**Background**

We make toys and want a palm-sized remote control beetle that walks on six legs. It is for children of eight and over, at a gift price. It will be sold with an infrared handset that we already produce (38 kHz, 940 nm). We have moulding, pressing, painting, printing, sewing, electronics and packing lines, and suppliers of castings, springs, motors, films, turned parts and cells.

**Goals**

- Obey five commands: forward, back, left, right and stop, at 3 m indoors.
- Walk at 120 mm/s or more on a smooth, level floor.
- Run for 0.13 h (about 8 minutes) on a charge, at 3.7 V nominal and no more than 1.2 W average.
- Show a light at the tail when switched on.
- Look like a beetle, with a head, feelers and wings.

**Constraints**

- Volume: 100,000 a year.
- Size: within 100 mm long, 90 mm across the feet and 45 mm high, flexible feelers excluded. The body under the wings is at most 38 mm wide, so that a child can pick it up between finger and thumb.
- Mass: 30 g or less.
- Abuse: a finger presses on its back with 8 N while it stands on three feet. A foot snags with 2 N along the body. Neither may leave damage.
- If the legs are held, motor power must be cut within 1 s.
- Charging: the handset's lead gives 5 V at up to 70 mA, through a keyed two-pin plug of 1.25 mm pitch.
- Safety: EN 71-1 and EN IEC 62115. The battery may be reached only with a tool.
- Cost: parts and assembly at 4.00 USD or less, without handset and box.

**Design reasoning**

## What six feet have to carry

Left, right and back from one toy mean that each side's legs must run, stop and reverse on their own. Three feet are the fewest that stand steadily, so each side's middle leg works about half a turn from its outer two.

The worst press comes when one middle foot stands against two outer feet. The outer feet are 31.4 mm from the centre plane and the middle one 36.6 mm, so with the finger on the centre line the lone foot takes 8 × 31.4 / 68 = 3.7 N. The snag adds a separate case: 2 N along the body at the same foot. At the 30 g limit the toy weighs 0.29 N.

## Choices that set the layout

| Question | Chosen | Rejected, and why |
|---|---|---|
| Drive | Two motors, three legs each | One motor cannot give all four movements without a clutch. Six servos would break the cost aim. |
| Motor position | In line on the centre plane | Side by side, with a 1.2 mm plate between, the 6 mm cans push the crank gears out 2.65 mm a side. With the same cover round the hips, the 34 mm body becomes 39 mm, over the 38 allowed. |
| Reduction | Crown and spur gears, about 70% efficient | A worm at about 30% needs over twice the motor torque for the same leg work, which drains the cell sooner. |
| Gear bearings | Moulded bores on steel pins | Twelve ball bearings at an assumed 0.20 USD take 2.40 of the 4.00 USD. |
| Sweep arm | 3.0 mm | At 4.0 mm the two strides fall to 14.6 mm a turn, or 88 mm/s after play. |

## One moulding makes a whole leg

A crank carries the leg's 2.2 mm ball end round a circle of 0.6 mm radius. An upright trunnion, 3 mm from the ball, slides in a slot and turns fore-and-aft motion into sweep. A rocker, 8.7 mm from the ball, lies between two flat lands and turns up-and-down motion into lift.

An outer foot therefore travels 1.2 × 22.8 / 3 = 9.1 mm, and a middle foot 1.2 × 28 / 3 = 11.2 mm. The two strides give 20.3 mm a turn. At 452 rpm that is 153 mm/s. If play takes a fifth, 122 mm/s remains before slip.

The middle leg is the critical one:

- **Press:** 3.7 N × 20.7 mm on a section of about 1.5 × 3.1 mm with rounded edges gives about 36 MPa beside the rocker. With the finger 10 mm off centre, toward that foot, it is about 47 MPa.
- **Snag:** 2 N gives about 37 MPa of bending and 21 MPa of twist just outside the rocker, about 52 MPa together.

Acetal yields near 65 MPa and slides well in the cup. ABS, near 40 MPa, would yield.

## 55 to 1 in a room 12.3 mm wide

Each motor's 8-tooth pinion drives a 24-tooth crown. The crown's 8-tooth step drives a 34-tooth spur gear, whose 9 teeth drive two 39-tooth crank gears. The ratio is 3 × 4.25 × 4.33 = 55.25. A 9-tooth idler passes the drive to the third crank, so all three turn the same way. Module 0.3 keeps the crank gears about 12 mm across.

For each side, with the whole 30 g on one middle foot:

- **Needed:** lift takes 0.29 × 22.3 / 8.7 × 0.6 = 0.45 mN m. Push, at a friction of 0.5, takes 0.29 × 0.5 × 28 / 3 × 0.6 = 0.8 mN m. Together that is about 1.3 mN m.
- **Given:** 0.13 × 55.25 × 0.7 = 5.0 mN m rated, and 15.5 mN m stalled.
- **Bearings:** the snag puts 2 × 28 / 3 = 18.7 N on the ball. The crank's 5.4 mm hub runs in the chassis wall and takes about three quarters of it. The 1 mm pin takes the rest, at about 55 MPa, which is low for stainless steel.

## One plate sets the gear centres

A 1.2 mm plate on the centre plane holds all seven gear pins and both motors. Centre distances so come mainly from one moulding; only the cranks' outer hubs also run in the chassis. Staggered half rings with a 5.96 mm bore grip each can from alternate sides, so the plate's mould needs no core along the motor.

The chassis parts at 19 mm, the height of the cranks and hips. Every hip seat is then a half-hole open to the joint, and the moulds need no slides for the hips.

## Materials and processes

| Pieces | Material | Process, and what it asks |
|---|---|---|
| Chassis halves, gear carrier | ABS | Injection moulding; walls near 1 mm, 0.7° draft on the chassis |
| Pinions, crown, spur and crank gears, idlers | PA6 | Injection moulding; gates kept off running faces |
| Legs | Acetal | Injection moulding |
| Abdomen, thorax, head | ABS, clear grade with smoke dye | Injection moulding; passes 940 nm and the lamp's light |
| Wings | PP film, 0.25 mm | Thermoforming on a cone, then trimming |
| Antennae | PA6 filament, 0.7 mm | Cut, bent round a former and heat-set |
| Gear pins | Stainless steel 304 | Cut wire, knurled; two are headed |
| Board | FR4, 0.8 mm | Etched, routed and reflowed |
| Tape | Foam | Die cutting |

At 100,000 a year, moulds spread thinly over the plastic pieces. Moulded gears and plain bores serve the cost aim most.

## Power and leads

Bought parts include two 6 × 12 mm coreless motors, a 70 mAh lithium polymer cell, the switch, lamp, receiver, charging socket, lead connectors and screws.

The cell and board lie end to end on the gear cover. The receiver looks up through the shell, and the charging socket faces backward through a notch in the tail. The belly switch feeds the controller, the receiver and the bridges' logic; motor current goes straight from the cell to the bridges.

Eight leads run in four pairs. The cell's three-way plug does not fit the two-way sockets of the motors and the switch. The two motor plugs are alike, so the final test of the five commands has to catch a swap. Motor and switch leads rise through notches open to the chassis edge, so none is threaded, and no lead crosses a moving joint.

## Closing it up, and opening it again

1. Lay the switch in the lower chassis.
2. Build the gearbox on its plate, and lower it in.
3. Lay each leg in its channel, and slide it 2.7 mm inward into its crank.
4. Close the upper chassis with eight screws from below.
5. Fit the board, tape and cell, and plug in the leads.
6. Stake the wings to the abdomen. Fit it, then the thorax, with three screws from below.
7. Glue on the head and antennae, and test all five commands.

For service, the same three screws free the thorax and abdomen and expose the cell and board. The head stays on, and the antennae are bent aside.

## Check against the brief

| Target | Verdict |
|---|---|
| Five commands | To be tested with the handset; the two sides run, stop and reverse independently |
| 3 m range | To be tested |
| 120 mm/s | To be tested; 122 mm/s at rated speed after play, before slip. A lightly loaded motor runs faster. If slip takes more than that gives back, the 55 to 1 must come down. |
| 0.13 h | To be tested; 0.26 Wh / 1.2 W = 0.22 h before losses, but hard use may end near 5 minutes. Whether that must last 0.13 h too is to be asked of the buyer; if so, the cell must grow. |
| 3.7 V, 1.2 W | Voltage met; power to be tested, at an estimated 0.3 A for the motors plus 0.015 A for the electronics, or 1.17 W, only 3% under the limit |
| Tail light | Lamp fitted; its brightness through the dyed shell is to be tested |
| Beetle's look | Met: head, antennae and two wings |
| 100 × 90 × 45 mm | Met: about 84 long, 77 with both middle feet at their highest, 41 high |
| Body 38 mm wide | Met: 34 mm |
| 30 g | Estimated at 20 to 23 g; to be weighed |
| 8 N press, 2 N snag | Leg met on paper at 36 to 47 MPa and 52 MPa, against acetal's 65; whole toy to be tested |
| Power cut within 1 s | Set to 0.5 s of stall; to be tested |
| 5 V, 70 mA charging plug | Met by the keyed 1.25 mm socket; current to be tested |
| Tool to reach the battery | Met: three screws |
| EN 71-1, EN IEC 62115 | To be tested |
| 4.00 USD | Not costed; parts and assembly have to be priced before moulds are ordered |

Weak spots still open:

- The two sides are not tied together, so they drift in and out of step. The heading will wander, and with only the middle feet down the toy rocks about 7° onto an outer pair. To hold them in step, the controller needs a crank sensor on each side, which isn't in the model yet.
- At speed the feet leave the floor for part of each turn, and the body pitches. If that costs the 120 mm/s, the rocker must sit further from the ball, for less lift.
- A foot held while its crank turns bends the leg; whether it recovers is still to be tested. A stalled motor puts 15.5 / 0.6 × 3 / 28 = 2.77 N on a middle foot, about 72 MPa beside the rocker and over the yield point. The cut after 0.5 s comes too late, so the leg must be thicker there or the stall current limited.

design.py (build123d, millimetres) builds the pieces and their assembly, and ends with product, the parts list, where each made piece names the folder of its shop programs. Its other words: bodies: what moves as one, the first standing still; joins: how the copies of a body hold; joints: a tree, each at 0 in the pose drawn; holds_by: the pair that keeps a setting, or hand, or load; stops: copies that meet at the end of a range; loops: pins that close a linkage; couples: gears, screws, belts and cables; cables: drawn only; order: each copy with the way it comes from, and how far; show: about six seconds of the product at work; yearly: how many are made in a year; spec: the ratings, loads, sizes and flows of such a product; drives: what moves each axis. Part 1 of 2:

FILE: design.py
"""Infrared walking beetle: two motors, each working three legs through a gear train and cranks.

The head points to -x, the left side is -y, and x = 0 lies at the middle legs.
The left drive is the right one turned half round the z axis.
"""
import functools
import math

from build123d import *


WALL = 1.0
DRAFT, SHUT_OFF = 0.7, 3.5  # the larger where the mould's halves shut on each other
CORNER_R = WALL / 2  # where the chassis's walls meet
PLAY = 0.1  # round a piece that is only trapped
FAR = 60  # beyond every piece

# Legs: outlines (outward, up) about the ball end
SEAM_Z = 19  # height of the hips, the cranks and the chassis seam
LEG_PITCH = 14.4
LEG_THICK, LEG_EDGE_R, FOOT_R = 1.5, 0.5, 0.7
OUTER_LEG = dict(shoulder=(13.6, 1.6), knee=(21.8, -7.5), foot=25.8, hollow=(19.9, -8.6), armpit=(11.3, -1.8))
MIDDLE_LEG = dict(shoulder=(14.0, 2.0), knee=(23.1, -4.1), foot=31.0, hollow=(21.4, -5.6), armpit=(12.1, -1.5))

# Hips. A crank leads the leg's ball end round a circle. The leg sweeps about its upright trunnion, near the ball, and lifts about its
# rocker, far from it, so the foot draws a flat loop: 9.1 x 2.4 on an outer leg, 11.2 x 3.1 on a middle one; inside the chassis
THROW, BALL_Y, BALL_D = 0.6, 5.6, 2.2
SWEEP_ARM, LIFT_ARM = 3.0, 8.7  # from the ball to the trunnion and to the rocker
STUB = [(0.6, 0.92), (2.9, 1.35)]  # outward, radius
ROOT_THICK, ROOT_DEEP, HIP_DEEP = 2.2, 2.6, 2.9
ROOT_TAPER, ROOT_END, ROCKER_THICK = 6.0, 11.8, 1.65  # the root thins toward the window, in which the leg sweeps
TRUNNION_D, TRUNNION_LENGTH, TRUNNION_LEAD, ROCKER_D = 2.0, 6.5, 0.4, 3.2
HIP_PLAY = 0.08  # at the ball, the trunnion, the rocker and the crank's hub
SLOT_Y, SLOT_DEEP, SLOT_ENTRY_Y = (7.1, 9.95), 3.8, 13.05  # the lower slot runs further out, so that the leg can be slid into its crank
SLOT_HALF = (TRUNNION_D + HIP_PLAY) / 2 + (TRUNNION_LENGTH / 2 - TRUNNION_LEAD) * math.tan(math.radians(DRAFT))  # at the seam
CHANNEL_Y, CHANNEL_HALF, CHANNEL_DEEP, CHANNEL_LEAD = (SLOT_Y[0], 12.0), 2.0, 2.15, 1.1
WINDOW_HALF = 2.3  # the window's floor and roof are the rocker's lands
HIP_HALF, HIP_Y, HIP_RISE = 3.2, 15.0, 2.55
HOOD_HALF, HOOD_RISE = 2.1, 4.7

# Gear train, 55 to 1, greased; places across are measured from the centre plane
MODULE, PRESSURE_ANGLE, SHIFT, BACKLASH, CROWN_BACKLASH = 0.3, 20, 0.3, 0.06, 0.09
PINION_TEETH, CROWN_TEETH, STEP_TEETH, SPUR_TEETH, IDLER_TEETH, CRANK_TEETH = 8, 24, 8, 34, 9, 39
LEGS = [(-LEG_PITCH, 0), (0, 19), (LEG_PITCH, 0)]  # x, and the teeth by which the crank is set on: half a turn for the middle one
STANCE = {-1: -25, 1: 85}  # the outer cranks' angle, left and right: it stands on two left feet and one right
PIN_D, PIN_CHAMFER, PIN_HOLE_D, GEAR_BORE_D = 1.0, 0.1, 0.99, 1.05
CLOSER = 0.03  # the crown's pin stands this much nearer to the spur gear's, against the play of the bores
LONG_PIN, CRANK_PIN, SHORT_PIN, PIN_HEAD = 11.6, 7.4, 7.8, (1.7, 0.4)
KNURL = 2.4  # a straight knurl of this length bites into the carrier, and is drawn plain
HUB_D, NOSE_D, GATE_RELIEF = 3.8, 2.1, 0.6  # only the noses run against the carrier and the walls; a gate's vestige stays below them
HUB_GATE_R, DIMPLE_D, DIMPLE_DEEP = 1.6, 1.2, 0.4
HUB_Y, GEAR_END_Y = 1.6, 6.05
CROWN_X, CROWN_HUB_Y, CROWN_TIP_Y, CROWN_ROOT_Y, CROWN_BACK_Y = 5.9, 1.25, 1.02, 1.7, 2.5
CROWN_RADII, CROWN_FLOAT = (3.5, 4.05), 0.03  # the pin's head takes the teeth's thrust; it is pressed home on a shim
SPUR_Y, STEP_END_Y = (2.85, 3.95), 5.8
ROW_Y = (4.4, 5.7)  # teeth of the cranks
SPUR_RECESS, CRANK_RECESS, RECESS_DEEP = 4.0, 4.7, 0.3  # outer radii
CRANK_NECK_D, CRANK_HUB_D, CRANK_COLLAR_D, CRANK_END_Y, CRANK_BORE_Y = 3.2, 5.4, 6.4, 7.05, 3.8
CUP_THROAT, CUP_MOUTH_D, CRANK_GATE = 0.55, 3.0, (-1.8, 0)
PINION_X, PINION_LENGTH, PINION_BORE_D = 8.5, 1.75, 0.75

# Motor: 6 x 12 coreless can
MOTOR_D, MOTOR_LENGTH, MOTOR_X = 6, 12, 10.4
SHAFT_D, SHAFT_OUT = 0.8, 2.0
MOTOR_SEAT_D, BAND_D = 5.96, 7.9
BANDS = [(MOTOR_X, 12.6, -1), (13.8, 16.8, 1), (18.0, 20.4, -1)]  # from, to, side: half rings on the carrier grip the can from each side in turn

# Gear carrier
CARRIER_THICK, CARRIER_SHOULDER, CARRIER_TOP, CARRIER_BOSS_D, CARRIER_BOSS_Y, CROWN_BOSS_Y = 1.2, 15.8, 21.0, 2.8, 1.5, 2.4
CARRIER_FOOT, CARRIER_WAIST, PINION_WINDOW = (5.0, 6.8), 8.1, 3.8
PINION_WINDOW_X = PINION_X - GATE_RELIEF  # clears the gate on the pinion's free end

# Chassis
KEEL_END, KEEL_HALF, KEEL_Z, KEEL_R = 24.3, 7.1, 7.2, 4.9
BULGE_START, BULGE_HALF, BULGE_Z, BULGE_R, END_R = 7, 7.5, 6.6, 5.3, 3.5
GEAR_ROOM_HALF, FLOOR_Z, GEAR_LEAD = 6.15, 8.15, 0.3
FLANK = [(-25.0, 3.5), (-24.2, 7.0), (-19.6, 12.6), (-4.7, 14.3), (4.7, 14.3), (16.8, 12.8), (20.6, 9.4), (20.6, 3.5)]
BELLY_Z, DECK_Z = 14.3, 22.4
VENT, VENT_Y, VENT_Z = (0.7, 1.4), 1.2, 11.6  # two slots in the nose
SIDE_ROOM = [(3.2, 7.1), (11.2, 7.1), (11.2, 12.3), (8.8, 12.7), (3.2, 11.5)]
NOSE_ROOM = [(-17.6, 7.1), (-17.6, 9.9), (-20.2, 9.9), (-22.7, 7.1)]
SCREWS = [(x, side * y) for x, y in ((-19.6, 12.4), (-4.7, 14.2), (4.7, 14.2), (18.7, 11.2)) for side in (-1, 1)]
LUG_D, LUG_Z, SCALLOP_D = 3.5, 15.9, 3.2
SCREW_D, SCREW_HEAD_D, SCREW_HEAD_H, SCREW_HOLE_D, PILOT_D = 1.4, 2.7, 1.16, 1.6, 1.1
CHASSIS_SCREW, BOARD_SCREW, SHELL_SCREW = 6, 4, 4
DOWELS, DOWEL_D, DOWEL_LENGTH = [(-19.2, -8.7), (18.9, 8.0)], 1.5, 3.8  # they enter before the trunnions do
TUNNEL_END, TUNNEL_Z, TUNNEL_R = 21.85, 26.35, 7.0
FORK_X = 10.8
NECK_X, NECK_HALF = -31.2, 4.5
SPINE_HALF, SPINE_Z = 0.6, 23.6  # stiffens the neck

# Three screws from below free the thorax, and the abdomen with its wings; pegs clock them
THORAX_SCREW, THORAX_PEG, POST_TOP_Z = (-27.0, 0), (-22.4, 0), 27.0
ABDOMEN_SCREWS, ABDOMEN_PEGS = ([(side * 9.3, side * y) for side in (-1, 1)] for y in (10.7, -10.7))
POST_D, PEG_D, PEG_LENGTH, PEG_PLAY = 2.5, 1.5, 1.6, 0.1
WELL_D, SHELL_BOSS_D, SHELL_PILOT_DEPTH = 3.2, 3.4, 3.6

# Electrics
BOARD_X, BOARD_HALF, BOARD_TAIL, BOARD_Z, BOARD_THICK = (3.6, 26.9), 8.8, (22.5, 3.6), 26.7, 0.8
BOARD_PEG, BOARD_SCREW_AT, BOARD_BOSS_D, BOARD_BOSS_Z, BOARD_RAIL_Y = (5.4, 0), (16.2, 0), 3.0, 22.8, 5.5
CELL, CELL_X, TAPE, TAPE_X, FOAM_CORNER_R = (23, 12, 4), -8.5, (14, 9, 0.5), -6.5, 0.5  # a 20 mm pouch, and 3 more for its protection board
SWITCH, SLIDER, SWITCH_TRAVEL, SWITCH_Z, SWITCH_BOSS = (6.7, 2.8, 1.4), (1.3, 1.1, 1.5), 1.5, 7.65, (8.8, 5.0)
SOCKET, SOCKET_PIN_X, SOCKET_PITCH = (5.5, 4.25, 3.5), 25.9, 1.25  # Molex PicoBlade 53048-0210
LAMP_X, LAMP_PITCH, LAMP_RISE = 19.2, 2.54, 2.0  # T-1 lamp on bent legs; their joints lie behind the tunnel's shoulder, with 1.3 under them
RECEIVER, RECEIVER_AT = (6.8, 3.0, 3.2), (20.0, -4.6)
# The cell, the motors and the switch each have a kind of plug that fits none of the others' sockets
HEADERS = {"cell": (6.9, 5.9), "left motor": (6.3, -5.9), "right motor": (14.2, 5.9), "switch": (13.6, -6.6)}
MOTORS, MOTOR_WAYS, CELL_WAYS = ("left motor", "right motor"), 2, 3  # JST ACH; the cell's first way is empty
HEADER_CHEEK, HEADER_Y, HEADER_HIGH = 0.8, (-2.0, 2.3), 1.4
PLUG_RIM, PLUG_Y, PLUG_Z, PLUG_EAR, PLUG_PITCH, PLUG_GRIP = 0.1, (-1.2, 2.5), 0.2, (0.6, 1.4), 1.2, 0.03
SUR_HALF, SUR_Y, SUR_HIGH, SUR_PITCH = 1.9, (-1.4, 1.3), 1.75, 0.8  # JST SUR, 2 ways, side entry, for the switch
SUR_PLUG_HALF, SUR_PLUG_Y, SUR_PLUG_Z, SUR_KEY_HALF = 1.3, (-0.5, 2.5), (0.25, 1.45), 0.4
LEAD_D, SWITCH_LEAD_D, LEAD_WAY = 0.55, 0.4, 1.4
LEAD_NOTCHES, NOTCH_ANGLE = {"left motor": (-22.7, -3.2), "right motor": (22.7, 3.2), "switch": (22.7, -3.2)}, 50  # open to the edge: no lead is threaded
GUTTER_X, GUTTER_Y, GUTTER_WIDE, GUTTER_Z = (9.5, 18.5), -2.4, 1.15, 8.7  # holds the switch's leads on the keel's floor, under the rear motor

# Head: half an egg, nose down; its own x runs toward the chin and its z out of the face
HEAD_AT, HEAD_TILT = (-33.4, 0, 20.9), 14
HEAD_R, HEAD_BROW, HEAD_CHIN, HEAD_RIM = 6.8, 6.2, 10.4, 0.2
EYE, EYE_R, EYE_TAIL, EYE_TAIL_R = (-0.5, 3.3, 3.8), 2.6, (5.2, 3.5, 3.8), 0.9
TONGUE, TONGUE_SHOULDER = (1.8, 3.2, 3.3), 0.5
ANTENNA_AT, ANTENNA_D, ANTENNA_SPLAY = (3.7, 3.0, 3.0), 0.7, 7
ANTENNA_ROOT, ANTENNA_BENDS, ANTENNA_TIP = 2.9, [(42, 3.2), (99, 16.4), (24, 34)], 29.5  # bends: angle, radius

# Thorax rows: x, half width, groove y, groove z, crown z
THORAX = [(-33.7, 6.2, 5.1, 24.2, 27.7), (-32.6, 8.4, 5.2, 27.3, 29.3), (-31, 10.6, 4.7, 29.8, 30.9), (-28, 13.3, 3.6, 32.6, 33.0), (-24, 15.5, 3.1, 35.0, 35.3), (-20, 16.7, 3.4, 36.5, 36.9), (-14.5, 17.2, 4.6, 38.0, 38.5)]
THORAX_BASE_Z, THORAX_WALL, LOBE_Y, LOBE_FULLNESS = 19.5, 1.1, 1.5, 2.15
GROOVE_HALF, GROOVE_DEPTH = 0.4, 0.35
THORAX_RIM = [(-35, 26.0), (-32.8, 22.9), (-30.5, 20.8), (-27.5, 20.2), (-23, 20.7), (-19.5, 21.7), (-17.4, 23.2), (-16.5, 26.3)]
THORAX_BACK = (-15.2, 40)
COLLAR_PLAY, COLLAR_X, COLLAR_WIDE = 0.15, -34.1, 1.25  # a lip stands round the neck

# Abdomen: half widths along x, stretched upward
ABDOMEN = [(-19, 14.3), (-14, 15.6), (-6, 16.3), (4, 16.5), (12, 16.4)]
ABDOMEN_TAIL_X, ABDOMEN_AXIS_Z, ABDOMEN_STRETCH = 32, 17.5, 1.2
ABDOMEN_FRONT = (-18.9, 39)  # under the thorax; it leans for the mould's shut-off
ABDOMEN_RIM = [(-17.9, 23.1), (-4, 23.0), (7, 22.7), (16, 22.1), (22, 20.3), (28, 18.6), (34, 18.2)]
SOCKET_NOTCH = (4.8, 27.0)  # width at the top, and the top; it widens downward

# Wings: film thermoformed on a cone; two studs on the abdomen are heat-staked over each root
WING_THICK, WING_LAP = 0.25, 0.4
WING_ROOT_X, WING_ROOT = -14, (16.2, 19.2)  # half width and height above the abdomen's axis
WING_TIP_X, WING_TIP_Z, WING_TIP_R = 45, 40.1, 64
WING_X, WING_SLOPES = (-20, 48), range(-78, 79, 6)  # how far the cone reaches, along and across
WING_FRONT = [(-14.6, 14.3), (-16.2, 12.4), (-16.0, 8.0), (-15.2, 6.0), (-15.2, -1.8)]  # under the thorax at the flank, just behind its edge on the back
WING_EDGE = [(-3, 19.8), (10, 23.3), (24, 23.6), (35.8, 20.3), (42.3, 13.2), (43.8, 5.7), (41.7, -1.7), (36.2, -8.0), (27, -11.2), (14, -10.9), (0, -7.4)]
STUDS, STUD_D, STUD_HOLE_D, STUD_PAD_D, STUD_HEAD = [(-14.2, 7.8), (-14.4, 12.2)], 1.0, 1.1, 2.3, (2.2, 0.55)


def pitch_r(teeth):
    return MODULE * teeth / 2


def polar(r, degrees):
    return r * math.cos(math.radians(degrees)), r * math.sin(math.radians(degrees))


def crank_angle(way, teeth):
    return STANCE[way] - way * teeth * 360 / CRANK_TEETH


SPUR_AT, IDLER_AT = (LEG_PITCH / 2, SEAM_Z), (-LEG_PITCH / 2, SEAM_Z)  # each lies between two cranks
MOTOR_Z = SEAM_Z - math.sqrt((pitch_r(STEP_TEETH) + pitch_r(SPUR_TEETH) - CLOSER) ** 2 - (SPUR_AT[0] - CROWN_X) ** 2)
CROWN_AT, CROWN_END_Y = (CROWN_X, MOTOR_Z), SHORT_PIN - CROWN_BOSS_Y - CROWN_FLOAT
SHELL_SCREWS = [*((at, DECK_Z - WALL) for at in ABDOMEN_SCREWS), (THORAX_SCREW, POST_TOP_Z - WALL)]  # place, and height of the head's seat
SIDES = {-1: Rot(0, 0, 180), 1: Location()}  # left, right
HEAD_PLANE = Plane(HEAD_AT, x_dir=Vector(0, 0, -1).rotate(Axis.Y, HEAD_TILT), z_dir=Vector(-1, 0, 0).rotate(Axis.Y, HEAD_TILT))
ON_FLOOR = (Align.CENTER, Align.CENTER, Align.MIN)


def post(d, z0, z1, places=((0, 0),), draft=DRAFT, mode=Mode.ADD):
    """Round bosses or holes along z: d across at z0, narrowing by the draft toward z1."""
    radii = d / 2, d / 2 - abs(z1 - z0) * math.tan(math.radians(draft))
    with Locations(*(Plane((*at, z0), z_dir=(0, 0, z1 - z0)) for at in places)):
        if draft:
            Cone(*radii, abs(z1 - z0), align=ON_FLOOR, mode=mode)
        else:
            Cylinder(d / 2, abs(z1 - z0), align=ON_FLOOR, mode=mode)


def hole(d, z0, z1, places=((0, 0),), lead=0.15, draft=0):
    """Holes with a lead-in at the mouth, z0."""
    post(d, z0, z1, places, draft, Mode.SUBTRACT)
    post(d + 2 * lead, z0, z0 + math.copysign(1.5 * lead, z1 - z0), places, 45, Mode.SUBTRACT)


def block(x, y, z0, z1, draft=DRAFT, mode=Mode.ADD):
    """A rib or pocket along z, between the pairs x and y at z0, narrowing by the draft toward z1."""
    with BuildSketch(Plane((sum(x) / 2, sum(y) / 2, z0), x_dir=(1, 0, 0), z_dir=(0, 0, z1 - z0))) as plan:
        Rectangle(abs(x[1] - x[0]), abs(y[1] - y[0]))
    extrude(plan.sketch, abs(z1 - z0), taper=draft, mode=mode)


def pocket(x, y, z0, z1, lead=0.3):
    """A straight pocket with a lead-in at the mouth, z0."""
    block(x, y, z0, z1, 0, Mode.SUBTRACT)
    block((min(x) - lead, max(x) + lead), (min(y) - lead, max(y) + lead), z0, z0 + math.copysign(1.2 * lead, z1 - z0), 45, Mode.SUBTRACT)


def both(half):
    return -half, half


# Gears: z is the axis, and z = 0 lies in the beetle's centre plane

def involute(angle):
    return math.tan(angle) - angle


def tooth_angle(teeth, r):
    """Half the angle that a tooth fills at radius r, in radians. Pinions are shifted out; wheels are shifted in, and bear the backlash."""
    pressure = math.radians(PRESSURE_ANGLE)
    more = 2 * MODULE * SHIFT * math.tan(pressure)
    thick = MODULE * math.pi / 2 + (more if teeth < 12 else -more - BACKLASH)
    base = pitch_r(teeth) * math.cos(pressure)
    return thick / (2 * pitch_r(teeth)) + involute(pressure) - involute(math.acos(min(base / r, 1)))


def gear_outline(teeth, z):
    """Involute teeth, the first one on +x. Wheels have their tips shortened, to clear the pinions' roots."""
    shift, addendum = (SHIFT, 1) if teeth < 12 else (-SHIFT, 0.9)
    root, tip = (pitch_r(teeth) + MODULE * (shift + height) for height in (-1.25, addendum))
    start = max(root, pitch_r(teeth) * math.cos(math.radians(PRESSURE_ANGLE)))
    flank = [(r, math.degrees(tooth_angle(teeth, r))) for r in (start, (start + tip) / 2, tip)]
    foot, step = flank[0][1], 360 / teeth
    with BuildSketch(Plane.XY.offset(z)) as outline:
        with BuildLine():
            for middle in (k * step for k in range(teeth)):
                for way in (-1, 1):
                    ThreePointArc(*(polar(r, middle + way * half) for r, half in flank))
                    if start > root:
                        Line(polar(root, middle + way * foot), polar(start, middle + way * foot))
                ThreePointArc(*(polar(tip, middle + way * flank[2][1]) for way in (-1, 0, 1)))
                ThreePointArc(*(polar(root, middle + a) for a in (foot, step / 2, step - foot)))
        make_face()
    return outline.sketch


def crown_tooth_section(r):
    """A face gear's tooth is a rack whose pressure angle grows with the radius."""
    rolling = r * PINION_TEETH / CROWN_TEETH
    slope = math.tan(math.acos(pitch_r(PINION_TEETH) * math.cos(math.radians(PRESSURE_ANGLE)) / rolling))
    half = math.pi * r / CROWN_TEETH - rolling * tooth_angle(PINION_TEETH, rolling) - CROWN_BACKLASH / 2
    tip, root = (half + (y - rolling) * slope for y in (CROWN_TIP_Y, CROWN_ROOT_Y))
    return Face(Wire.make_polygon([(r, -tip, CROWN_TIP_Y), (r, tip, CROWN_TIP_Y), (r, root, CROWN_ROOT_Y), (r, -root, CROWN_ROOT_Y)]))


def make_pinion():
    with BuildPart() as pinion:
        extrude(gear_outline(PINION_TEETH, 0), PINION_LENGTH)
        hole(PINION_BORE_D, PINION_LENGTH, 0, lead=0.1)
    return pinion.part


def make_crown_gear():
    inner, outer = CROWN_RADII
    with BuildPart() as tooth:
        loft([crown_tooth_section(inner + (outer - inner) * k / 3) for k in range(4)], ruled=True)
    with BuildPart() as gear:
        post(2 * outer + 0.1, CROWN_ROOT_Y, CROWN_BACK_Y, draft=0)
        with PolarLocations(0, CROWN_TEETH):
            add(tooth.part)
        post(HUB_D, CROWN_HUB_Y, CROWN_ROOT_Y, draft=0)
        extrude(gear_outline(STEP_TEETH, CROWN_BACK_Y), CROWN_END_Y - CROWN_BACK_Y)
        hole(GEAR_BORE_D, CROWN_END_Y, CROWN_HUB_Y, lead=0.1)
    return gear.part


def make_idler():
    with BuildPart() as gear:
        post(NOSE_D, HUB_Y, SPUR_Y[1], draft=0)
        post(HUB_D, HUB_Y + GATE_RELIEF, SPUR_Y[1], draft=0)
        extrude(gear_outline(IDLER_TEETH, SPUR_Y[1]), STEP_END_Y - SPUR_Y[1])
        post(NOSE_D, STEP_END_Y, GEAR_END_Y, draft=0)
        hole(GEAR_BORE_D, HUB_Y, GEAR_END_Y)
    return gear.part


def make_spur_gear():
    """An idler with a large wheel behind the cranks."""
    idler = make_idler()
    with BuildPart() as gear:
        extrude(gear_outline(SPUR_TEETH, SPUR_Y[0]), SPUR_Y[1] - SPUR_Y[0])
        post(2 * SPUR_RECESS, SPUR_Y[0], SPUR_Y[0] + RECESS_DEEP, draft=20, mode=Mode.SUBTRACT)
        post(GEAR_BORE_D, *SPUR_Y, draft=0, mode=Mode.SUBTRACT)
        add(idler)
    return gear.part


def crank_cup():
    """The leg's ball end runs in this cup, which also marks the phase."""
    r, floor = (BALL_D + HIP_PLAY) / 2, BALL_Y - HIP_PLAY / 2
    with BuildPart() as cup:
        with BuildSketch(Plane.XZ):
            with BuildLine():
                bottom = CenterArc((0, floor), r, -90, 90)
                Polyline(bottom @ 1, (r, BALL_Y + CUP_THROAT), (CUP_MOUTH_D / 2, CRANK_END_Y), (0, CRANK_END_Y), bottom @ 0)
            make_face()
        revolve(axis=Axis.Z)
    return cup.part


def make_crank_gear():
    cup = crank_cup()
    with BuildPart() as gear:
        extrude(gear_outline(CRANK_TEETH, ROW_Y[0]), ROW_Y[1] - ROW_Y[0])
        post(2 * CRANK_RECESS, ROW_Y[1], ROW_Y[1] - RECESS_DEEP, draft=20, mode=Mode.SUBTRACT)
        post(CRANK_NECK_D, ROW_Y[0], HUB_Y, draft=0)
        post(CRANK_NECK_D + 0.6, ROW_Y[0], ROW_Y[0] - 0.3, draft=45)
        post(CRANK_COLLAR_D, ROW_Y[0], GEAR_END_Y, draft=0)
        post(CRANK_HUB_D, GEAR_END_Y, CRANK_END_Y, draft=0)
        hole(GEAR_BORE_D, HUB_Y, CRANK_BORE_Y)
        post(DIMPLE_D, CRANK_END_Y, CRANK_END_Y - DIMPLE_DEEP, [CRANK_GATE], 20, Mode.SUBTRACT)
        with Locations((THROW, 0)):
            add(cup, mode=Mode.SUBTRACT)
    return gear.part


def band_slice(x0, x1, side):
    """What lies between a band's edges, from the centre plane outward. They are x0 and x1 at the plate's face, and lean toward each other."""
    more = CARRIER_THICK / 2 * math.tan(math.radians(SHUT_OFF))
    with BuildPart() as wedge:
        block((x0 - more, x1 + more), (0, 2 * MOTOR_Z), 0, -side * BAND_D, SHUT_OFF)
    return wedge.part


def motor_bands():
    """Round the rear motor, in the carrier's own frame."""
    slices = [band_slice(*band) for band in BANDS]
    with BuildPart() as bands:
        with BuildSketch(Plane.YZ.offset(MOTOR_X)):
            with Locations((MOTOR_Z, 0)):
                Circle(BAND_D / 2)
                Rectangle(2 * BAND_D, CARRIER_THICK, mode=Mode.SUBTRACT)
        extrude(amount=BANDS[-1][1] - MOTOR_X)
        add(slices, mode=Mode.INTERSECT)
    return bands.part


def motor_seat():
    """The rear motor's bore, with its lead-in, and the window for the pinion. Where no band lies, the bore is cut straight through the plate."""
    end, r = BANDS[-1][1], MOTOR_SEAT_D / 2
    with BuildSketch(Plane.XY.shift_origin((0, MOTOR_Z, 0))) as half:
        Polygon((MOTOR_X, 0), (end, 0), (end, r + 0.25), (end - 0.5, r), (MOTOR_X, r), align=None)
    with BuildPart() as seat:
        extrude(half.sketch, CARRIER_THICK, both=True)
        mirror(about=Plane.XZ.offset(-MOTOR_Z))
        for x0, x1, side in BANDS:
            block((x0, x1), (0, SEAM_Z), 0, -side * CARRIER_THICK, 0, Mode.SUBTRACT)
        revolve(half.sketch, Axis((0, MOTOR_Z, 0), (1, 0, 0)))
        block((PINION_WINDOW_X, MOTOR_X), (MOTOR_Z - PINION_WINDOW / 2, MOTOR_Z + PINION_WINDOW / 2), *both(CARRIER_THICK / 2), 0)
    return seat.part


def make_gear_carrier():
    """A plate in the centre plane, which holds the pins and both motors. Its own x and y are the beetle's x and z."""
    half, (heel, toe), end = CARRIER_THICK / 2, CARRIER_FOOT, BANDS[-1][1]
    sole, beside_switch, over_switch = FLOOR_Z + PLAY / 2, SWITCH[0] / 2 + PLAY, SWITCH_Z + SWITCH[2] + PLAY / 2
    edge = [(beside_switch, over_switch), (beside_switch + 0.4, sole), (heel, sole), (heel + 0.25, KEEL_Z + PLAY), (toe - 0.25, KEEL_Z + PLAY), (toe, sole), (CARRIER_WAIST, sole),
            (MOTOR_X - WALL, MOTOR_Z - BAND_D / 2), (end, MOTOR_Z - BAND_D / 2), (end, MOTOR_Z + BAND_D / 2), (BANDS[-1][0], MOTOR_Z + BAND_D / 2 + 0.4), (CARRIER_SHOULDER, CARRIER_TOP)]
    pins = [SPUR_AT, IDLER_AT, *((x, SEAM_Z) for x, _ in LEGS)]
    bands, seat = motor_bands(), motor_seat()
    with BuildPart() as carrier:
        with BuildSketch():
            Polygon(*edge, *((-x, z) for x, z in reversed(edge)), align=None)
        extrude(amount=half, both=True)
        add([bands, bands.rotate(Axis.Y, 180)])
        add([seat, seat.rotate(Axis.Y, 180)], mode=Mode.SUBTRACT)
        for way in (-1, 1):
            crown_pin = [(way * CROWN_X, MOTOR_Z)]  # its boss stands on the side away from its gear, and a nose holds the gear's gate off the plate
            post(CARRIER_BOSS_D, way * half, way * CARRIER_BOSS_Y, pins, draft=0)
            post(CARRIER_BOSS_D, way * half, way * CROWN_BOSS_Y, crown_pin, draft=0)
            post(NOSE_D, -way * half, -way * (half + GATE_RELIEF), crown_pin, draft=0)
            hole(PIN_HOLE_D, -way * (half + GATE_RELIEF), way * CROWN_BOSS_Y, crown_pin)
        hole(PIN_HOLE_D, -CARRIER_BOSS_Y, CARRIER_BOSS_Y, pins)
    return carrier.part


# Legs: the ball end is the origin, and +y points outward

def leg_pose(angle):
    """Where a right leg lies at that angle of its crank: the ball end, then lift and sweep."""
    along, down = polar(THROW, angle)
    sweep_angle = math.asin(along / SWEEP_ARM)
    lift = math.asin(down / LIFT_ARM / math.cos(sweep_angle))
    return Pos(along, BALL_Y, SEAM_Z - down) * Rot(math.degrees(lift), 0, math.degrees(sweep_angle))


def leg_root():
    """The part of a leg that lies in the chassis."""
    half = TRUNNION_LENGTH / 2
    with BuildPart() as trunnion:
        post(TRUNNION_D, -half, half, [(0, SWEEP_ARM)], draft=0)
        chamfer(trunnion.edges().filter_by(GeomType.CIRCLE), TRUNNION_LEAD)
    with BuildPart() as stub:
        with BuildSketch():
            with BuildLine():
                neck = math.degrees(math.asin(STUB[0][0] / (BALL_D / 2)))
                ball = CenterArc((0, 0), BALL_D / 2, -90, 90 + neck)
                Polyline(ball @ 1, STUB[1][::-1], (STUB[1][1], SWEEP_ARM + 0.3), (0.9, SWEEP_ARM + 1.8), (0, SWEEP_ARM + 1.8), ball @ 0)
            make_face()
        revolve(axis=Axis.Y)
    with BuildPart() as root:
        for y, thick in ((SWEEP_ARM, ROOT_THICK), (ROOT_TAPER, ROOT_THICK), (ROOT_END, LEG_THICK - 0.1)):
            with BuildSketch(Plane.XZ.offset(-y)):
                RectangleRounded(thick, ROOT_DEEP - 0.1, LEG_EDGE_R)
        loft(ruled=True)
        with Locations((0, LIFT_ARM, 0)):
            Cylinder(ROCKER_D / 2, ROCKER_THICK, rotation=(0, 90, 0))
        add([trunnion.part, stub.part])
    return root.part


def leg(standing, shoulder, knee, foot, hollow, armpit):
    """standing: the crank's angle at which the foot is on the floor as drawn."""
    pose, root = leg_pose(standing), leg_root()
    level, above = ((pose * Pos(0, foot, z)).position.Z for z in (0, 1))
    toe = Vector(foot, (FOOT_R - level) / (above - level))
    down = (toe - (Vector(knee) + Vector(hollow)) / 2).normalized()
    across = down.rotate(Axis.Z, 90) * FOOT_R
    neck = [(LIFT_ARM, -HIP_DEEP / 2), (SWEEP_ARM, -ROOT_DEEP / 2), (SWEEP_ARM, ROOT_DEEP / 2), (LIFT_ARM, HIP_DEEP / 2)]
    with BuildPart() as part:
        with BuildSketch(Plane.YZ) as blade:
            with BuildLine():
                Polyline(toe - across, hollow, armpit, *neck, shoulder, knee, toe + across)
                ThreePointArc(toe + across, toe + down * FOOT_R, toe - across)
            make_face()
            fillet([v for v in blade.vertices() if v.X > SWEEP_ARM + 1 and v.Y > toe.Y + 1], 1.2)
        extrude(amount=LEG_THICK / 2, both=True)
        fillet([e for f in part.faces().filter_by(Axis.X) for e in f.edges()], LEG_EDGE_R)
        add(root)
    return part.part


def make_outer_leg():
    return leg(crank_angle(-1, LEGS[0][1]), **OUTER_LEG)


def make_middle_leg():
    return leg(crank_angle(1, LEGS[1][1]), **MIDDLE_LEG)


# Chassis: both halves are drawn in place

def at_hips(part):
    return [side * Pos(x, 0, 0) * solid for side in SIDES.values() for x, _ in LEGS for solid in part.solids()]


def leg_sockets(slot_end):
    """The six seats that the halves close round: the crank's bearing, the channel that funnels the trunnion into its slot, and the rocker's lands."""
    with BuildPart() as socket:
        with BuildSketch(Plane.XZ.offset(-CHANNEL_Y[1]).shift_origin((0, CHANNEL_Y[1], SEAM_Z))) as section:
            Rectangle(2 * CHANNEL_HALF, 2 * CHANNEL_DEEP)
            chamfer(section.vertices(), CHANNEL_LEAD)
        extrude(amount=CHANNEL_Y[1] - CHANNEL_Y[0])
        block(both(WINDOW_HALF), (CHANNEL_Y[1], HIP_Y + PLAY), *(SEAM_Z + z for z in both((ROCKER_D + HIP_PLAY) / 2)), 0)
        for z in both(SLOT_DEEP):
            block(both(SLOT_HALF), (SLOT_Y[0], slot_end), SEAM_Z, SEAM_Z + z)
        with Locations((0, CRANK_END_Y + 0.2, SEAM_Z)):
            Cylinder((CRANK_HUB_D + HIP_PLAY) / 2, CRANK_END_Y - ROW_Y[1], rotation=(90, 0, 0), align=ON_FLOOR)
    return at_hips(socket.part)


def hip_blocks(way, slot_end):
    """They stand out of the flanks, round the legs, and a hood shuts each trunnion's slot; way is 1 for the upper half and -1 for the lower."""
    with BuildPart() as hip:
        with BuildSketch(Plane((0, (SLOT_Y[1] + HIP_Y) / 2, SEAM_Z), x_dir=(1, 0, 0), z_dir=(0, 0, way))):
            RectangleRounded(2 * HIP_HALF, HIP_Y - SLOT_Y[1], 0.4)
        extrude(amount=HIP_RISE, taper=DRAFT)
        block(both(HOOD_HALF), (GEAR_ROOM_HALF + PLAY, slot_end + WALL), SEAM_Z, SEAM_Z + way * HOOD_RISE)
    return at_hips(hip.part)


def side_rooms():
    with BuildSketch(Plane.XY.offset(SEAM_Z)) as rooms:
        with PolarLocations(0, 2):
            Polygon(*SIDE_ROOM, align=None)
            Polygon(*((-x, y) for x, y in reversed(SIDE_ROOM)), align=None)
        Polygon(*NOSE_ROOM, align=None)
    return rooms.sketch


def flank_plan():
    with BuildSketch(Plane.XY.offset(SEAM_Z)) as plan:
        Polygon(*((x, -y) for x, y in FLANK), *reversed(FLANK), align=None)
    return plan.sketch


def blended(shape, z):
    """The shape, standing out of a wide slab that reaches from the seam to z, with a fillet round its foot."""
    with BuildPart() as part:
        block(both(FAR), both(FAR), SEAM_Z, z, 0)
        add(shape)
        fillet([edge for edge in part.edges() if abs(edge.center().Z - z) < 0.01 and edge.is_interior], CORNER_R)
    return part.part


def trough(x0, x1, half, bottom, r, end_r=0):
    """A drafted trough under the seam, with a round bottom; end_r rounds its end at x1."""
    with BuildPart() as part:
        block((x0, x1), both(half), SEAM_Z, bottom)
        fillet(part.edges().filter_by(Axis.X).group_by(Axis.Z)[0], r)
        if end_r:
            fillet([e for e in part.faces().sort_by(Axis.X)[-1].edges() if e.center().Z < SEAM_Z - 1], end_r)
    return part.part


@functools.cache
def lower_outside():
    bulge = trough(BULGE_START, KEEL_END, BULGE_HALF, BULGE_Z, BULGE_R, END_R)
    keel = [trough(-BULGE_START - 1, BULGE_START + 1, KEEL_HALF, KEEL_Z, KEEL_R), bulge, bulge.rotate(Axis.Z, 180)]
    with BuildPart() as body:
        add([blended(length, BELLY_Z) for length in keel])
        extrude([-f for f in flank_plan().faces()], SEAM_Z - BELLY_Z + CORNER_R, taper=2, mode=Mode.INTERSECT)
        add(keel)
        add(hip_blocks(-1, SLOT_ENTRY_Y))
        with BuildSketch(Plane((0, 0, KEEL_Z + 0.2), x_dir=(1, 0, 0), z_dir=(0, 0, -1))):
            RectangleRounded(*SWITCH_BOSS, WALL)
        extrude(amount=KEEL_Z + 0.1 - BULGE_Z, taper=20)
        post(LUG_D, SEAM_Z, LUG_Z, SCREWS)
        post(SCALLOP_D, BELLY_Z - 1, LUG_Z, SCREWS, mode=Mode.SUBTRACT)
    return body.part


def gear_lead_in(way):
    """A chamfer along the gear room's walls, at the seam."""
    block(both(FLANK[-1][0]), both(GEAR_ROOM_HALF + GEAR_LEAD), SEAM_Z, SEAM_Z + way * 1.2 * GEAR_LEAD, 45, Mode.SUBTRACT)


def vents():
    with BuildPart() as slots:
        with BuildSketch(Plane.YZ.offset(-KEEL_END)):
            with Locations(*((y, VENT_Z) for y in both(VENT_Y))):
                SlotOverall(VENT[1], VENT[0], rotation=90)
        extrude(amount=WALL + 2 * PLAY)
    return slots.part


def make_lower_chassis():
    motor_tail, rib_z = MOTOR_X + MOTOR_LENGTH, BULGE_Z + WALL - PLAY
    with BuildPart() as ribs:
        for way in (-1, 1):  # a stop behind each motor, and the gutter's sides
            block((way * (motor_tail + 2 * PLAY), way * KEEL_END), both(0.7), rib_z, MOTOR_Z - 1)
            block(GUTTER_X, (GUTTER_Y + way * GUTTER_WIDE / 2, GUTTER_Y + way * (GUTTER_WIDE / 2 + WALL)), rib_z, GUTTER_Z)
    with BuildPart() as room:
        add(trough(-BULGE_START - 2, BULGE_START + 2, GEAR_ROOM_HALF, FLOOR_Z, KEEL_R - WALL))
        with PolarLocations(0, 2):
            add(trough(BULGE_START + WALL, KEEL_END - WALL, GEAR_ROOM_HALF, BULGE_Z + WALL, KEEL_R - WALL + PLAY, END_R - WALL))
        add(ribs.part, mode=Mode.SUBTRACT)
    with BuildPart() as chassis:
        add(lower_outside())
        add(room.part, mode=Mode.SUBTRACT)
        extrude([-f for f in side_rooms().faces()], SEAM_Z - BELLY_Z - WALL, taper=DRAFT, mode=Mode.SUBTRACT)
        add([*leg_sockets(SLOT_ENTRY_Y), vents()], mode=Mode.SUBTRACT)
        gear_lead_in(-1)
        hole(SCREW_HOLE_D + 0.05, SEAM_Z, LUG_Z, SCREWS, draft=DRAFT)
        hole(DOWEL_D + PEG_PLAY, SEAM_Z, BELLY_Z, DOWELS, lead=0.3, draft=DRAFT)
        post(WELL_D, BELLY_Z + WALL, BELLY_Z, ABDOMEN_SCREWS, 0, Mode.SUBTRACT)  # for the screwdriver
        for way in (-1, 1):
            pocket((way * (CARRIER_FOOT[0] - PLAY / 2), way * (CARRIER_FOOT[1] + PLAY / 2)), both((CARRIER_THICK + PLAY) / 2), FLOOR_Z, BULGE_Z)
        pocket(both((SWITCH[0] + PLAY) / 2), both((SWITCH[1] + PLAY) / 2), FLOOR_Z, SWITCH_Z, lead=0.15)
        block(both((SLIDER[0] + SWITCH_TRAVEL) / 2 + 0.3), both(SLIDER[1] / 2 + 0.3), FLOOR_Z, BULGE_Z, 0, Mode.SUBTRACT)
    return chassis.part


def neck_tongue():
    """The tongue that the head is glued on, with its shoulder."""
    (high, wide, long), root = TONGUE, 4.4
    with BuildPart(HEAD_PLANE) as tongue:
        with Locations((0, 0, TONGUE_SHOULDER)):
            Box(high, wide, long, align=ON_FLOOR)
        chamfer(tongue.faces().sort_by(Axis(HEAD_PLANE.origin, HEAD_PLANE.z_dir))[-1].edges(), 0.3)
        with Locations((0, 0, TONGUE_SHOULDER - root)):
            Box(high, wide + 2 * WALL, root, align=ON_FLOOR)
    return tongue.part


def tunnel(inset):
    """The cover over the gears, or with inset its room; its ends are rounded about the outer cranks."""
    with BuildPart() as part:
        with BuildSketch(Plane.XZ) as side:
            with Locations((0, SEAM_Z)):
                Trapezoid(2 * (TUNNEL_END - inset), TUNNEL_Z - inset - SEAM_Z, 90 - DRAFT, align=(Align.CENTER, Align.MIN))
            fillet(side.vertices().group_by(Axis.Y)[-1], TUNNEL_R - inset)
        extrude(amount=KEEL_HALF, both=True)
        block(both(KEEL_END), both(GEAR_ROOM_HALF if inset else KEEL_HALF), SEAM_Z, TUNNEL_Z, mode=Mode.INTERSECT)
        walls = [face for face in part.faces() if abs(face.normal_at().Y) > 0.9]
        fillet([edge for face in walls for edge in face.edges() if edge.center().Z > SEAM_Z + 0.01], CORNER_R + WALL - inset)
    return part.part


@functools.cache
def upper_outside():
    cover, hips, tongue = tunnel(0), hip_blocks(1, SLOT_Y[1]), neck_tongue()
    with BuildPart() as deck:
        add(blended(cover, DECK_Z))
        extrude(flank_plan(), DECK_Z - SEAM_Z + CORNER_R, taper=2, mode=Mode.INTERSECT)
        block((NECK_X, KEEL_END), both(KEEL_HALF - 0.3), SEAM_Z + WALL, DECK_Z + 1, 0, Mode.SUBTRACT)
    with BuildPart() as body:
        add(blended(cover, SEAM_Z + WALL))
        with BuildSketch(Plane.XY.offset(SEAM_Z)):
            RectangleRounded(2 * KEEL_END, 2 * BULGE_HALF, END_R)
            with Locations((NECK_X + NECK_HALF, 0)):
                RectangleRounded(2 * NECK_HALF, 2 * NECK_HALF, WALL)
        extrude(amount=TUNNEL_Z, mode=Mode.INTERSECT)
        add([deck.part, *hips])
        post(LUG_D, SEAM_Z, DECK_Z, SCREWS)
        post(BOARD_BOSS_D, TUNNEL_Z - WALL, BOARD_Z, [BOARD_SCREW_AT], draft=0)
        post(PEG_D, TUNNEL_Z, BOARD_Z + BOARD_THICK + 0.6, [BOARD_PEG], draft=2)
        for y in both(BOARD_RAIL_Y):  # they bear the board under its plugs
            block((BOARD_X[0] + WALL, LEG_PITCH), (y - WALL / 2, y + WALL / 2), TUNNEL_Z - CORNER_R, BOARD_Z, 0)
        post(WELL_D + 2 * WALL, SEAM_Z, POST_TOP_Z, [THORAX_SCREW])
        post(POST_D, SEAM_Z, POST_TOP_Z, [THORAX_PEG])
        post(PEG_D, POST_TOP_Z, POST_TOP_Z + PEG_LENGTH, [THORAX_PEG], draft=2)
        block((NECK_X, -LEG_PITCH), both(SPINE_HALF), SEAM_Z, SPINE_Z)
        add(tongue)
    return body.part


def notch_way(x, y):
    """The direction in which a lead's notch runs out to the edge."""
    along, across = polar(1, NOTCH_ANGLE)
    return Vector(math.copysign(along, x), math.copysign(across, y))


def make_upper_chassis():
    roof, room = TUNNEL_Z - WALL, tunnel(WALL)
    with BuildPart() as chassis:
        add(upper_outside())
        add(room, mode=Mode.SUBTRACT)
        extrude(side_rooms(), DECK_Z - SEAM_Z - WALL, taper=DRAFT, mode=Mode.SUBTRACT)
        add(leg_sockets(SLOT_Y[1]), mode=Mode.SUBTRACT)
        gear_lead_in(1)
        for x in both(FORK_X):  # two forks hold the carrier upright and down
            block((x - WALL * 0.6, x + WALL * 0.6), both(2), roof, CARRIER_TOP - 1.2)
            pocket((x - WALL, x + WALL), both((CARRIER_THICK + PLAY) / 2), CARRIER_TOP - 1.2, CARRIER_TOP + PLAY / 2, lead=0.4)
        post(BOARD_BOSS_D - 0.2, roof + 0.2, BOARD_BOSS_Z, [BOARD_SCREW_AT])
        hole(PILOT_D + 0.05, BOARD_BOSS_Z, BOARD_Z, [BOARD_SCREW_AT], lead=0.05, draft=DRAFT)
        hole(PILOT_D + 0.04, SEAM_Z, DECK_Z, SCREWS, draft=DRAFT)
        post(DOWEL_D, SEAM_Z, SEAM_Z - DOWEL_LENGTH, DOWELS, draft=1)
        post(PEG_D + PEG_PLAY, DECK_Z, SEAM_Z, ABDOMEN_PEGS, 0, Mode.SUBTRACT)
        post(WELL_D, SEAM_Z, POST_TOP_Z - WALL, [THORAX_SCREW], mode=Mode.SUBTRACT)
        for at, z in SHELL_SCREWS:
            post(SCREW_HOLE_D, z, z + WALL, [at], 0, Mode.SUBTRACT)
        with BuildSketch(Plane.XY.offset(SEAM_Z)):
            for at in LEAD_NOTCHES.values():
                SlotCenterPoint(Vector(at) + notch_way(*at) * 1.7, at, LEAD_WAY)
        extrude(amount=WALL + CORNER_R, mode=Mode.SUBTRACT)
    return chassis.part


# Head

ANTENNA_HOLES = [(ANTENNA_AT[0], y) for y in both(ANTENNA_AT[1])]


def egg(inset=0.0):
    with BuildPart() as body:
        with BuildSketch():
            with BuildLine():
                EllipticalCenterArc((0, 0), HEAD_CHIN - inset, HEAD_R - inset, start_angle=0, arc_size=90)
                EllipticalCenterArc((0, 0), HEAD_BROW - inset, HEAD_R - inset, start_angle=90, arc_size=90)
                Line((inset - HEAD_BROW, 0), (HEAD_CHIN - inset, 0))
            make_face()
        revolve(axis=Axis.X, revolution_arc=180)
    return body.part


def eye():
    """A teardrop, sunk into the face."""
    length = (Vector(EYE_TAIL) - Vector(EYE)).length
    lean = math.degrees(math.asin((EYE_R - EYE_TAIL_R) / length))
    way = (Vector(EYE_TAIL) - Vector(EYE)).normalized()
    with BuildPart() as body:
        with BuildSketch():
            with BuildLine():
                ball = CenterArc((0, 0), EYE_R, 90 - lean, 90 + lean)
                tail = CenterArc((length, 0), EYE_TAIL_R, 0, 90 - lean)
                Line(tail @ 1, ball @ 0)
                Line(ball @ 1, tail @ 0)
            make_face()
        revolve(axis=Axis.X)
    return Plane(EYE, x_dir=way, z_dir=way.cross(Vector(0, -1, -1))) * body.part


@functools.cache
def head_outside():
    with BuildPart() as body:
        add(egg())
        add([eye(), mirror(eye(), Plane.XZ, mode=Mode.PRIVATE)])
        split(bisect_by=Plane.XY.offset(HEAD_RIM))
        post(ANTENNA_D + 0.15, HEAD_R, ANTENNA_AT[2], ANTENNA_HOLES, mode=Mode.SUBTRACT)
    return body.part


def head_room():
    high, wide, long = TONGUE
    with BuildPart() as room:
        add(egg(WALL))
        block(both(high / 2 + WALL + 0.25), both(wide / 2 + WALL + 0.25), HEAD_R, TONGUE_SHOULDER, mode=Mode.SUBTRACT)
        post(2.7, HEAD_R, ANTENNA_AT[2] - WALL, ANTENNA_HOLES, mode=Mode.SUBTRACT)
        block(both(high / 2 + 0.08), both(wide / 2 + 0.08), TONGUE_SHOULDER, TONGUE_SHOULDER + long + 1.6)
    return room.part


def make_head():
    with BuildPart() as head:
        add(head_outside())
        add(head_room(), mode=Mode.SUBTRACT)
    return head.part


def make_antenna():
    with BuildPart() as antenna:
        with BuildLine():
            run = Line((0, 0), (ANTENNA_ROOT, 0))
            for angle, r in ANTENNA_BENDS:
                run = JernArc(run @ 1, run % 1, r, angle)
            PolarLine(run @ 1, ANTENNA_TIP, direction=run % 1)
        with BuildSketch(Plane.YZ):
            Circle(ANTENNA_D / 2)
        sweep()
    return antenna.part


# Thorax

def lobe(half, groove_y, groove_z, top_y):
    """Points of a side lobe, from the base up to top_y, on a full ellipse through the groove."""
    power, reach = LOBE_FULLNESS, half - LOBE_Y
    height = (groove_z - THORAX_BASE_Z) / (1 - ((groove_y - LOBE_Y) / reach) ** power) ** (1 / power)
    end = math.acos(((top_y - LOBE_Y) / reach) ** (power / 2))
    return [(LOBE_Y + reach * math.cos(end * k / 6) ** (2 / power), THORAX_BASE_Z + height * math.sin(end * k / 6) ** (2 / power)) for k in range(7)]


def thorax_section(x, half, groove_y, groove_z, crown_z, grooved):
    side = lobe(half, groove_y, groove_z, groove_y + GROOVE_HALF * grooved)
    band = (groove_y - GROOVE_HALF, 2 * groove_z - side[-1][1]) if grooved else side[-1]
    with BuildSketch(Plane.YZ.offset(x)) as section:
        with BuildLine():
            for way in (-1, 1):
                Spline(*((way * y, z) for y, z in side))
                if grooved:
                    bed = [(groove_y + (y - groove_y) * 0.6, z - GROOVE_DEPTH + (groove_z - z) * 0.4) for y, z in (side[-1], band)]
                    Polyline(*((way * y, z) for y, z in (side[-1], *bed, band)))
            ThreePointArc((-band[0], band[1]), (0, crown_z), band)
            Line((-half, THORAX_BASE_Z), (half, THORAX_BASE_Z))
        make_face()
    return section.sketch


@functools.cache
def thorax_outside():
    with BuildPart() as collar:
        with BuildSketch(Plane.YZ.offset(COLLAR_X)):
            with Locations((0, HEAD_AT[2])):
                Ellipse(HEAD_R + COLLAR_PLAY + COLLAR_WIDE, HEAD_BROW + COLLAR_PLAY + COLLAR_WIDE)
        extrude(amount=THORAX[2][0] - COLLAR_X)
        split(bisect_by=Plane.XY.offset(HEAD_AT[2] + 0.4))
        split(bisect_by=Plane((COLLAR_X, 0, HEAD_AT[2]), z_dir=Vector(1, 0, 0).rotate(Axis.Y, 2)))
    with BuildPart() as body:
        loft([thorax_section(*row, True) for row in THORAX])
        add(collar.part)
    return body.part


@functools.cache
def thorax_room():
    rows = []
    for k, (x, half, groove_y, groove_z, crown_z) in enumerate(THORAX):
        a, b = THORAX[max(k - 1, 0)], THORAX[min(k + 1, len(THORAX) - 1)]
        ahead, inward = (THORAX_WALL * f(math.atan2(b[1] - a[1], b[0] - a[0])) for f in (math.sin, math.cos))
        top = (b[4] - a[4]) / (b[0] - a[0])
        drop = THORAX_WALL * math.hypot(1, top) - ahead * top
        rows.append((x + ahead, half - inward, groove_y - inward / 2, groove_z - drop, crown_z - drop))
    with BuildPart() as bosses:
        post(PEG_D + 2 * THORAX_WALL + PEG_PLAY, THORAX[-1][4], POST_TOP_Z, [THORAX_PEG])
        post(PEG_D + PEG_PLAY, POST_TOP_Z, THORAX[-1][4], [THORAX_PEG], mode=Mode.SUBTRACT)
        post(SHELL_BOSS_D, THORAX[-1][4], POST_TOP_Z, [THORAX_SCREW])
        hole(PILOT_D + 0.04, POST_TOP_Z, THORAX[-1][4], [THORAX_SCREW], lead=0.05, draft=DRAFT)
    with BuildPart() as room:
        loft([thorax_section(*row, False) for row in rows])
        add(bosses.part, mode=Mode.SUBTRACT)
    return room.part

def thorax_trim():
    """What the rim, the rear edge and the collar leave free."""
    with BuildPart() as trim:
        with BuildSketch(Plane.XZ):
            with BuildLine():
                rim = Spline(*THORAX_RIM, tangents=[(1, -1.5), Vector(THORAX_BACK) - Vector(THORAX_RIM[-1])])
                Polyline(rim @ 1, THORAX_BACK, (FAR, THORAX_BACK[1]), (FAR, 0), (-FAR, 0), (-FAR, THORAX_RIM[0][1]), rim @ 0)
            make_face()
        extrude(amount=FAR, both=True)
        with BuildSketch(Plane.YZ.offset(THORAX_RIM[2][0])):
            with Locations((0, HEAD_AT[2])):
                Ellipse(HEAD_R + COLLAR_PLAY, HEAD_BROW + COLLAR_PLAY)
        extrude(amount=-FAR / 2)
    return trim.part


def make_thorax():
    with BuildPart() as thorax:
        add(thorax_outside())
        add(thorax_trim(), mode=Mode.SUBTRACT)
        add(thorax_room(), mode=Mode.SUBTRACT)
    return thorax.part


# Wings: the right one is drawn in place and then lifted by the lap; the left one is its mirror image

def wing_point(x, slope, lift=0.0):
    """A point of the cone whose lines join the root's ellipse to the tip's arc where both have that slope; lift moves it off the face."""
    (up, out), (wide, high) = polar(1, slope), WING_ROOT
    reach = math.hypot(wide * out, high * up)
    root = Vector(WING_ROOT_X, wide**2 * out / reach, ABDOMEN_AXIS_Z + high**2 * up / reach)
    line = Vector(WING_TIP_X, WING_TIP_R * out, WING_TIP_Z + WING_TIP_R * (up - 1)) - root
    normal = Vector(0, out, up)
    return root + line * ((x - WING_ROOT_X) / line.X) + normal * lift * math.hypot(1, line.dot(normal) / line.X)


@functools.cache
def wing_form(lift=0.0):
    """The cone that the film lies on, or with lift its upper face."""
    with BuildPart() as form:
        for x in WING_X:
            points = [tuple(wing_point(x, slope, lift))[1:] for slope in WING_SLOPES]
            with BuildSketch(Plane.YZ.offset(x)):
                with BuildLine():
                    add(Edge.make_spline([Vector(point) for point in points], parameters=[float(slope) for slope in WING_SLOPES]))
                    Polyline(points[-1], (points[-1][0], -FAR), (points[0][0], -FAR), points[0])
                make_face()
        loft(ruled=True)
    return form.part


def stud_planes():
    """Where the studs pass the right wing's upper face, square to the film."""
    hits = [max(wing_form(WING_THICK).find_intersection_points(Axis((x, y, 0), (0, 0, 1))), key=lambda hit: hit[0].Z) for x, y in STUDS]
    return [Plane(point, z_dir=normal) for point, normal in hits]


def wing_outline():
    with BuildSketch() as plan:
        with BuildLine():
            Polyline(*WING_FRONT)
            Spline(WING_FRONT[0], *WING_EDGE, WING_FRONT[-1])
        make_face()
    return plan.sketch


@functools.cache
def make_right_wing():
    form, top = wing_form(), wing_form(WING_THICK)
    with BuildPart() as wing:
        extrude(wing_outline(), WING_TIP_Z + 2, dir=(0, 0, 1))
        add(top, mode=Mode.INTERSECT)
        add(form, mode=Mode.SUBTRACT)
        post(STUD_HOLE_D, 0, WING_TIP_Z, STUDS, 0, Mode.SUBTRACT)
    return wing.part


def make_left_wing():
    right = make_right_wing()
    with BuildPart() as wing:
        mirror(right, Plane.XZ)
    return wing.part


# Abdomen

def abdomen_dome(inset):
    rows = [(x, half - inset) for x, half in ABDOMEN]
    (x, half), height = rows[-1], ABDOMEN[-1][1] * ABDOMEN_STRETCH - inset
    with BuildPart() as dome:
        with BuildSketch():
            with BuildLine():
                Spline(*rows, tangents=[(1, 0.32), (1, 0)])
                EllipticalCenterArc((x, 0), ABDOMEN_TAIL_X - inset - x, half, start_angle=0, arc_size=90)
                Polyline(rows[0], (rows[0][0], 0), (ABDOMEN_TAIL_X - inset, 0))
            make_face()
        revolve(axis=Axis.X, revolution_arc=180)
    return Pos(0, 0, ABDOMEN_AXIS_Z) * dome.part.transform_geometry(Matrix([[1, 0, 0, 0], [0, 1, 0, 0], [0, 0, height / half, 0]]))


def wing_studs(staked):
    """Two pads that fit a wing's underside, each with an upright stud: as moulded, or melted down to a head."""
    form, planes, (across, high) = wing_form(), stud_planes(), STUD_HEAD
    ball = (across**2 / 4 + high**2) / (2 * high)
    with BuildPart() as head:
        with Locations((0, 0, high - ball)):
            Sphere(ball)
        split(bisect_by=Plane.XY)
    with BuildPart() as studs:
        post(STUD_PAD_D + 0.2, TUNNEL_Z, WING_TIP_Z, STUDS, draft=1)
        add(form, mode=Mode.INTERSECT)
        for at, plane in zip(STUDS, planes):
            spare = 0.1 if staked else head.part.volume / (math.pi * STUD_D**2 / 4)
            if staked:
                with BuildPart(mode=Mode.PRIVATE) as shank:
                    post(STUD_D, TUNNEL_Z, WING_TIP_Z, [at], draft=0)
                    split(bisect_by=plane.offset(spare), keep=Keep.BOTTOM)
                add([shank.part, plane * head.part])
            else:
                post(STUD_D, TUNNEL_Z, plane.origin.Z + spare, [at], draft=0)
    return studs.part


@functools.cache
def abdomen_outside(staked=True):
    dome, studs = abdomen_dome(0), wing_studs(staked)
    with BuildPart() as body:
        add(dome)
        add([Pos(0, 0, WING_LAP) * studs, mirror(studs, Plane.XZ, mode=Mode.PRIVATE)])
    return body.part


@functools.cache
def abdomen_room():
    dome = abdomen_dome(WALL)
    with BuildPart() as bosses:
        post(SHELL_BOSS_D, WING_TIP_Z, DECK_Z, ABDOMEN_SCREWS)
        hole(PILOT_D + 0.04, DECK_Z, DECK_Z + SHELL_PILOT_DEPTH, ABDOMEN_SCREWS, lead=0.05, draft=DRAFT)
    with BuildPart() as room:
        add(dome)
        post(POST_D, WING_TIP_Z, DECK_Z, ABDOMEN_PEGS, mode=Mode.SUBTRACT)
        post(PEG_D, DECK_Z, DECK_Z - PEG_LENGTH, ABDOMEN_PEGS, draft=1, mode=Mode.SUBTRACT)
        add(bosses.part, mode=Mode.SUBTRACT)
    return room.part


def abdomen_trim():
    """What the rim and the notch for the charging plug leave free; it passes the posts."""
    with BuildPart() as trim:
        with BuildSketch(Plane.XZ):
            with BuildLine():
                rim = Spline(*ABDOMEN_RIM)
                Polyline(rim @ 1, (FAR, ABDOMEN_RIM[-1][1]), (FAR, 0), (-FAR, 0), (-FAR, ABDOMEN_FRONT[1]), ABDOMEN_FRONT, rim @ 0)
            make_face()
        extrude(amount=FAR, both=True)
        block(both(12), both(12.5), SEAM_Z, DECK_Z + 2, 0, Mode.SUBTRACT)
        block((BOARD_X[1], FAR), both(SOCKET_NOTCH[0] / 2), SOCKET_NOTCH[1], BELLY_Z, -SHUT_OFF)
    return trim.part


def make_abdomen(staked=True):
    outside, room, trim = abdomen_outside(staked), abdomen_room(), abdomen_trim()
    with BuildPart() as abdomen:
        add(outside)
        add(trim, mode=Mode.SUBTRACT)
        add(room, mode=Mode.SUBTRACT)
    return abdomen.part


# Board, tape and bought parts

BOARD_OUTLINE = [(BOARD_X[0], BOARD_HALF), (BOARD_TAIL[0], BOARD_HALF), (BOARD_X[1], BOARD_TAIL[1])]
BOARD_OUTLINE = [(x, -y) for x, y in BOARD_OUTLINE] + BOARD_OUTLINE[::-1]
LAMP_PINS = [(LAMP_X, y) for y in both(LAMP_PITCH / 2)]
SOCKET_PINS = [(SOCKET_PIN_X, y) for y in both(SOCKET_PITCH / 2)]


def make_board():
    with BuildPart() as board:
        with BuildSketch():
            Polygon(*BOARD_OUTLINE, align=None)
            for d, places in ((SCREW_HOLE_D, [BOARD_SCREW_AT, BOARD_PEG]), (0.9, LAMP_PINS), (0.5, SOCKET_PINS)):
                with Locations(*places):
                    Circle(d / 2, mode=Mode.SUBTRACT)
        extrude(amount=BOARD_THICK)
    return board.part


def make_foam_tape():
    with BuildPart() as tape:
        with BuildSketch():
            RectangleRounded(*TAPE[:2], FOAM_CORNER_R)
        extrude(amount=TAPE[2])
    return tape.part


def make_cell():
    with BuildPart() as cell:
        Box(*CELL, align=ON_FLOOR)
        fillet(cell.edges().filter_by(Axis.X), 1.2)
    return cell.part


def make_motor():
    """The front face is z = 0, and the shaft points to -z."""
    with BuildPart() as can:
        post(MOTOR_D, 0, MOTOR_LENGTH, draft=0)
        chamfer(can.edges().filter_by(GeomType.CIRCLE), 0.2)
        post(SHAFT_D + 0.06, 0, MOTOR_LENGTH - WALL, draft=0, mode=Mode.SUBTRACT)
    return can.part


def make_motor_shaft():
    with BuildPart() as shaft:
        post(SHAFT_D, -SHAFT_OUT, MOTOR_LENGTH - WALL - 0.05, draft=0)
        chamfer(shaft.edges().sort_by(Axis.Z)[0], 0.08)
    return shaft.part


def make_power_switch():
    """The mounting face is z = 0, and the slider points to -z."""
    with BuildPart() as case:
        Box(*SWITCH, align=ON_FLOOR)
        block(both(SLIDER[0] / 2 + SWITCH_TRAVEL / 2), both(SLIDER[1] / 2 + 0.05), 0, 0.3, 0, Mode.SUBTRACT)
        block(both(1.5 + SWITCH_TRAVEL / 2 + 0.1), both(1.05), 0.3, 1.1, 0, Mode.SUBTRACT)
    return case.part


def make_switch_slider():
    with BuildPart() as slider:
        block(both(1.5), both(1.0), 0.35, 1.05, 0)
        block(both(SLIDER[0] / 2), both(SLIDER[1] / 2), 0.35, -SLIDER[2], 0)
    return slider.part
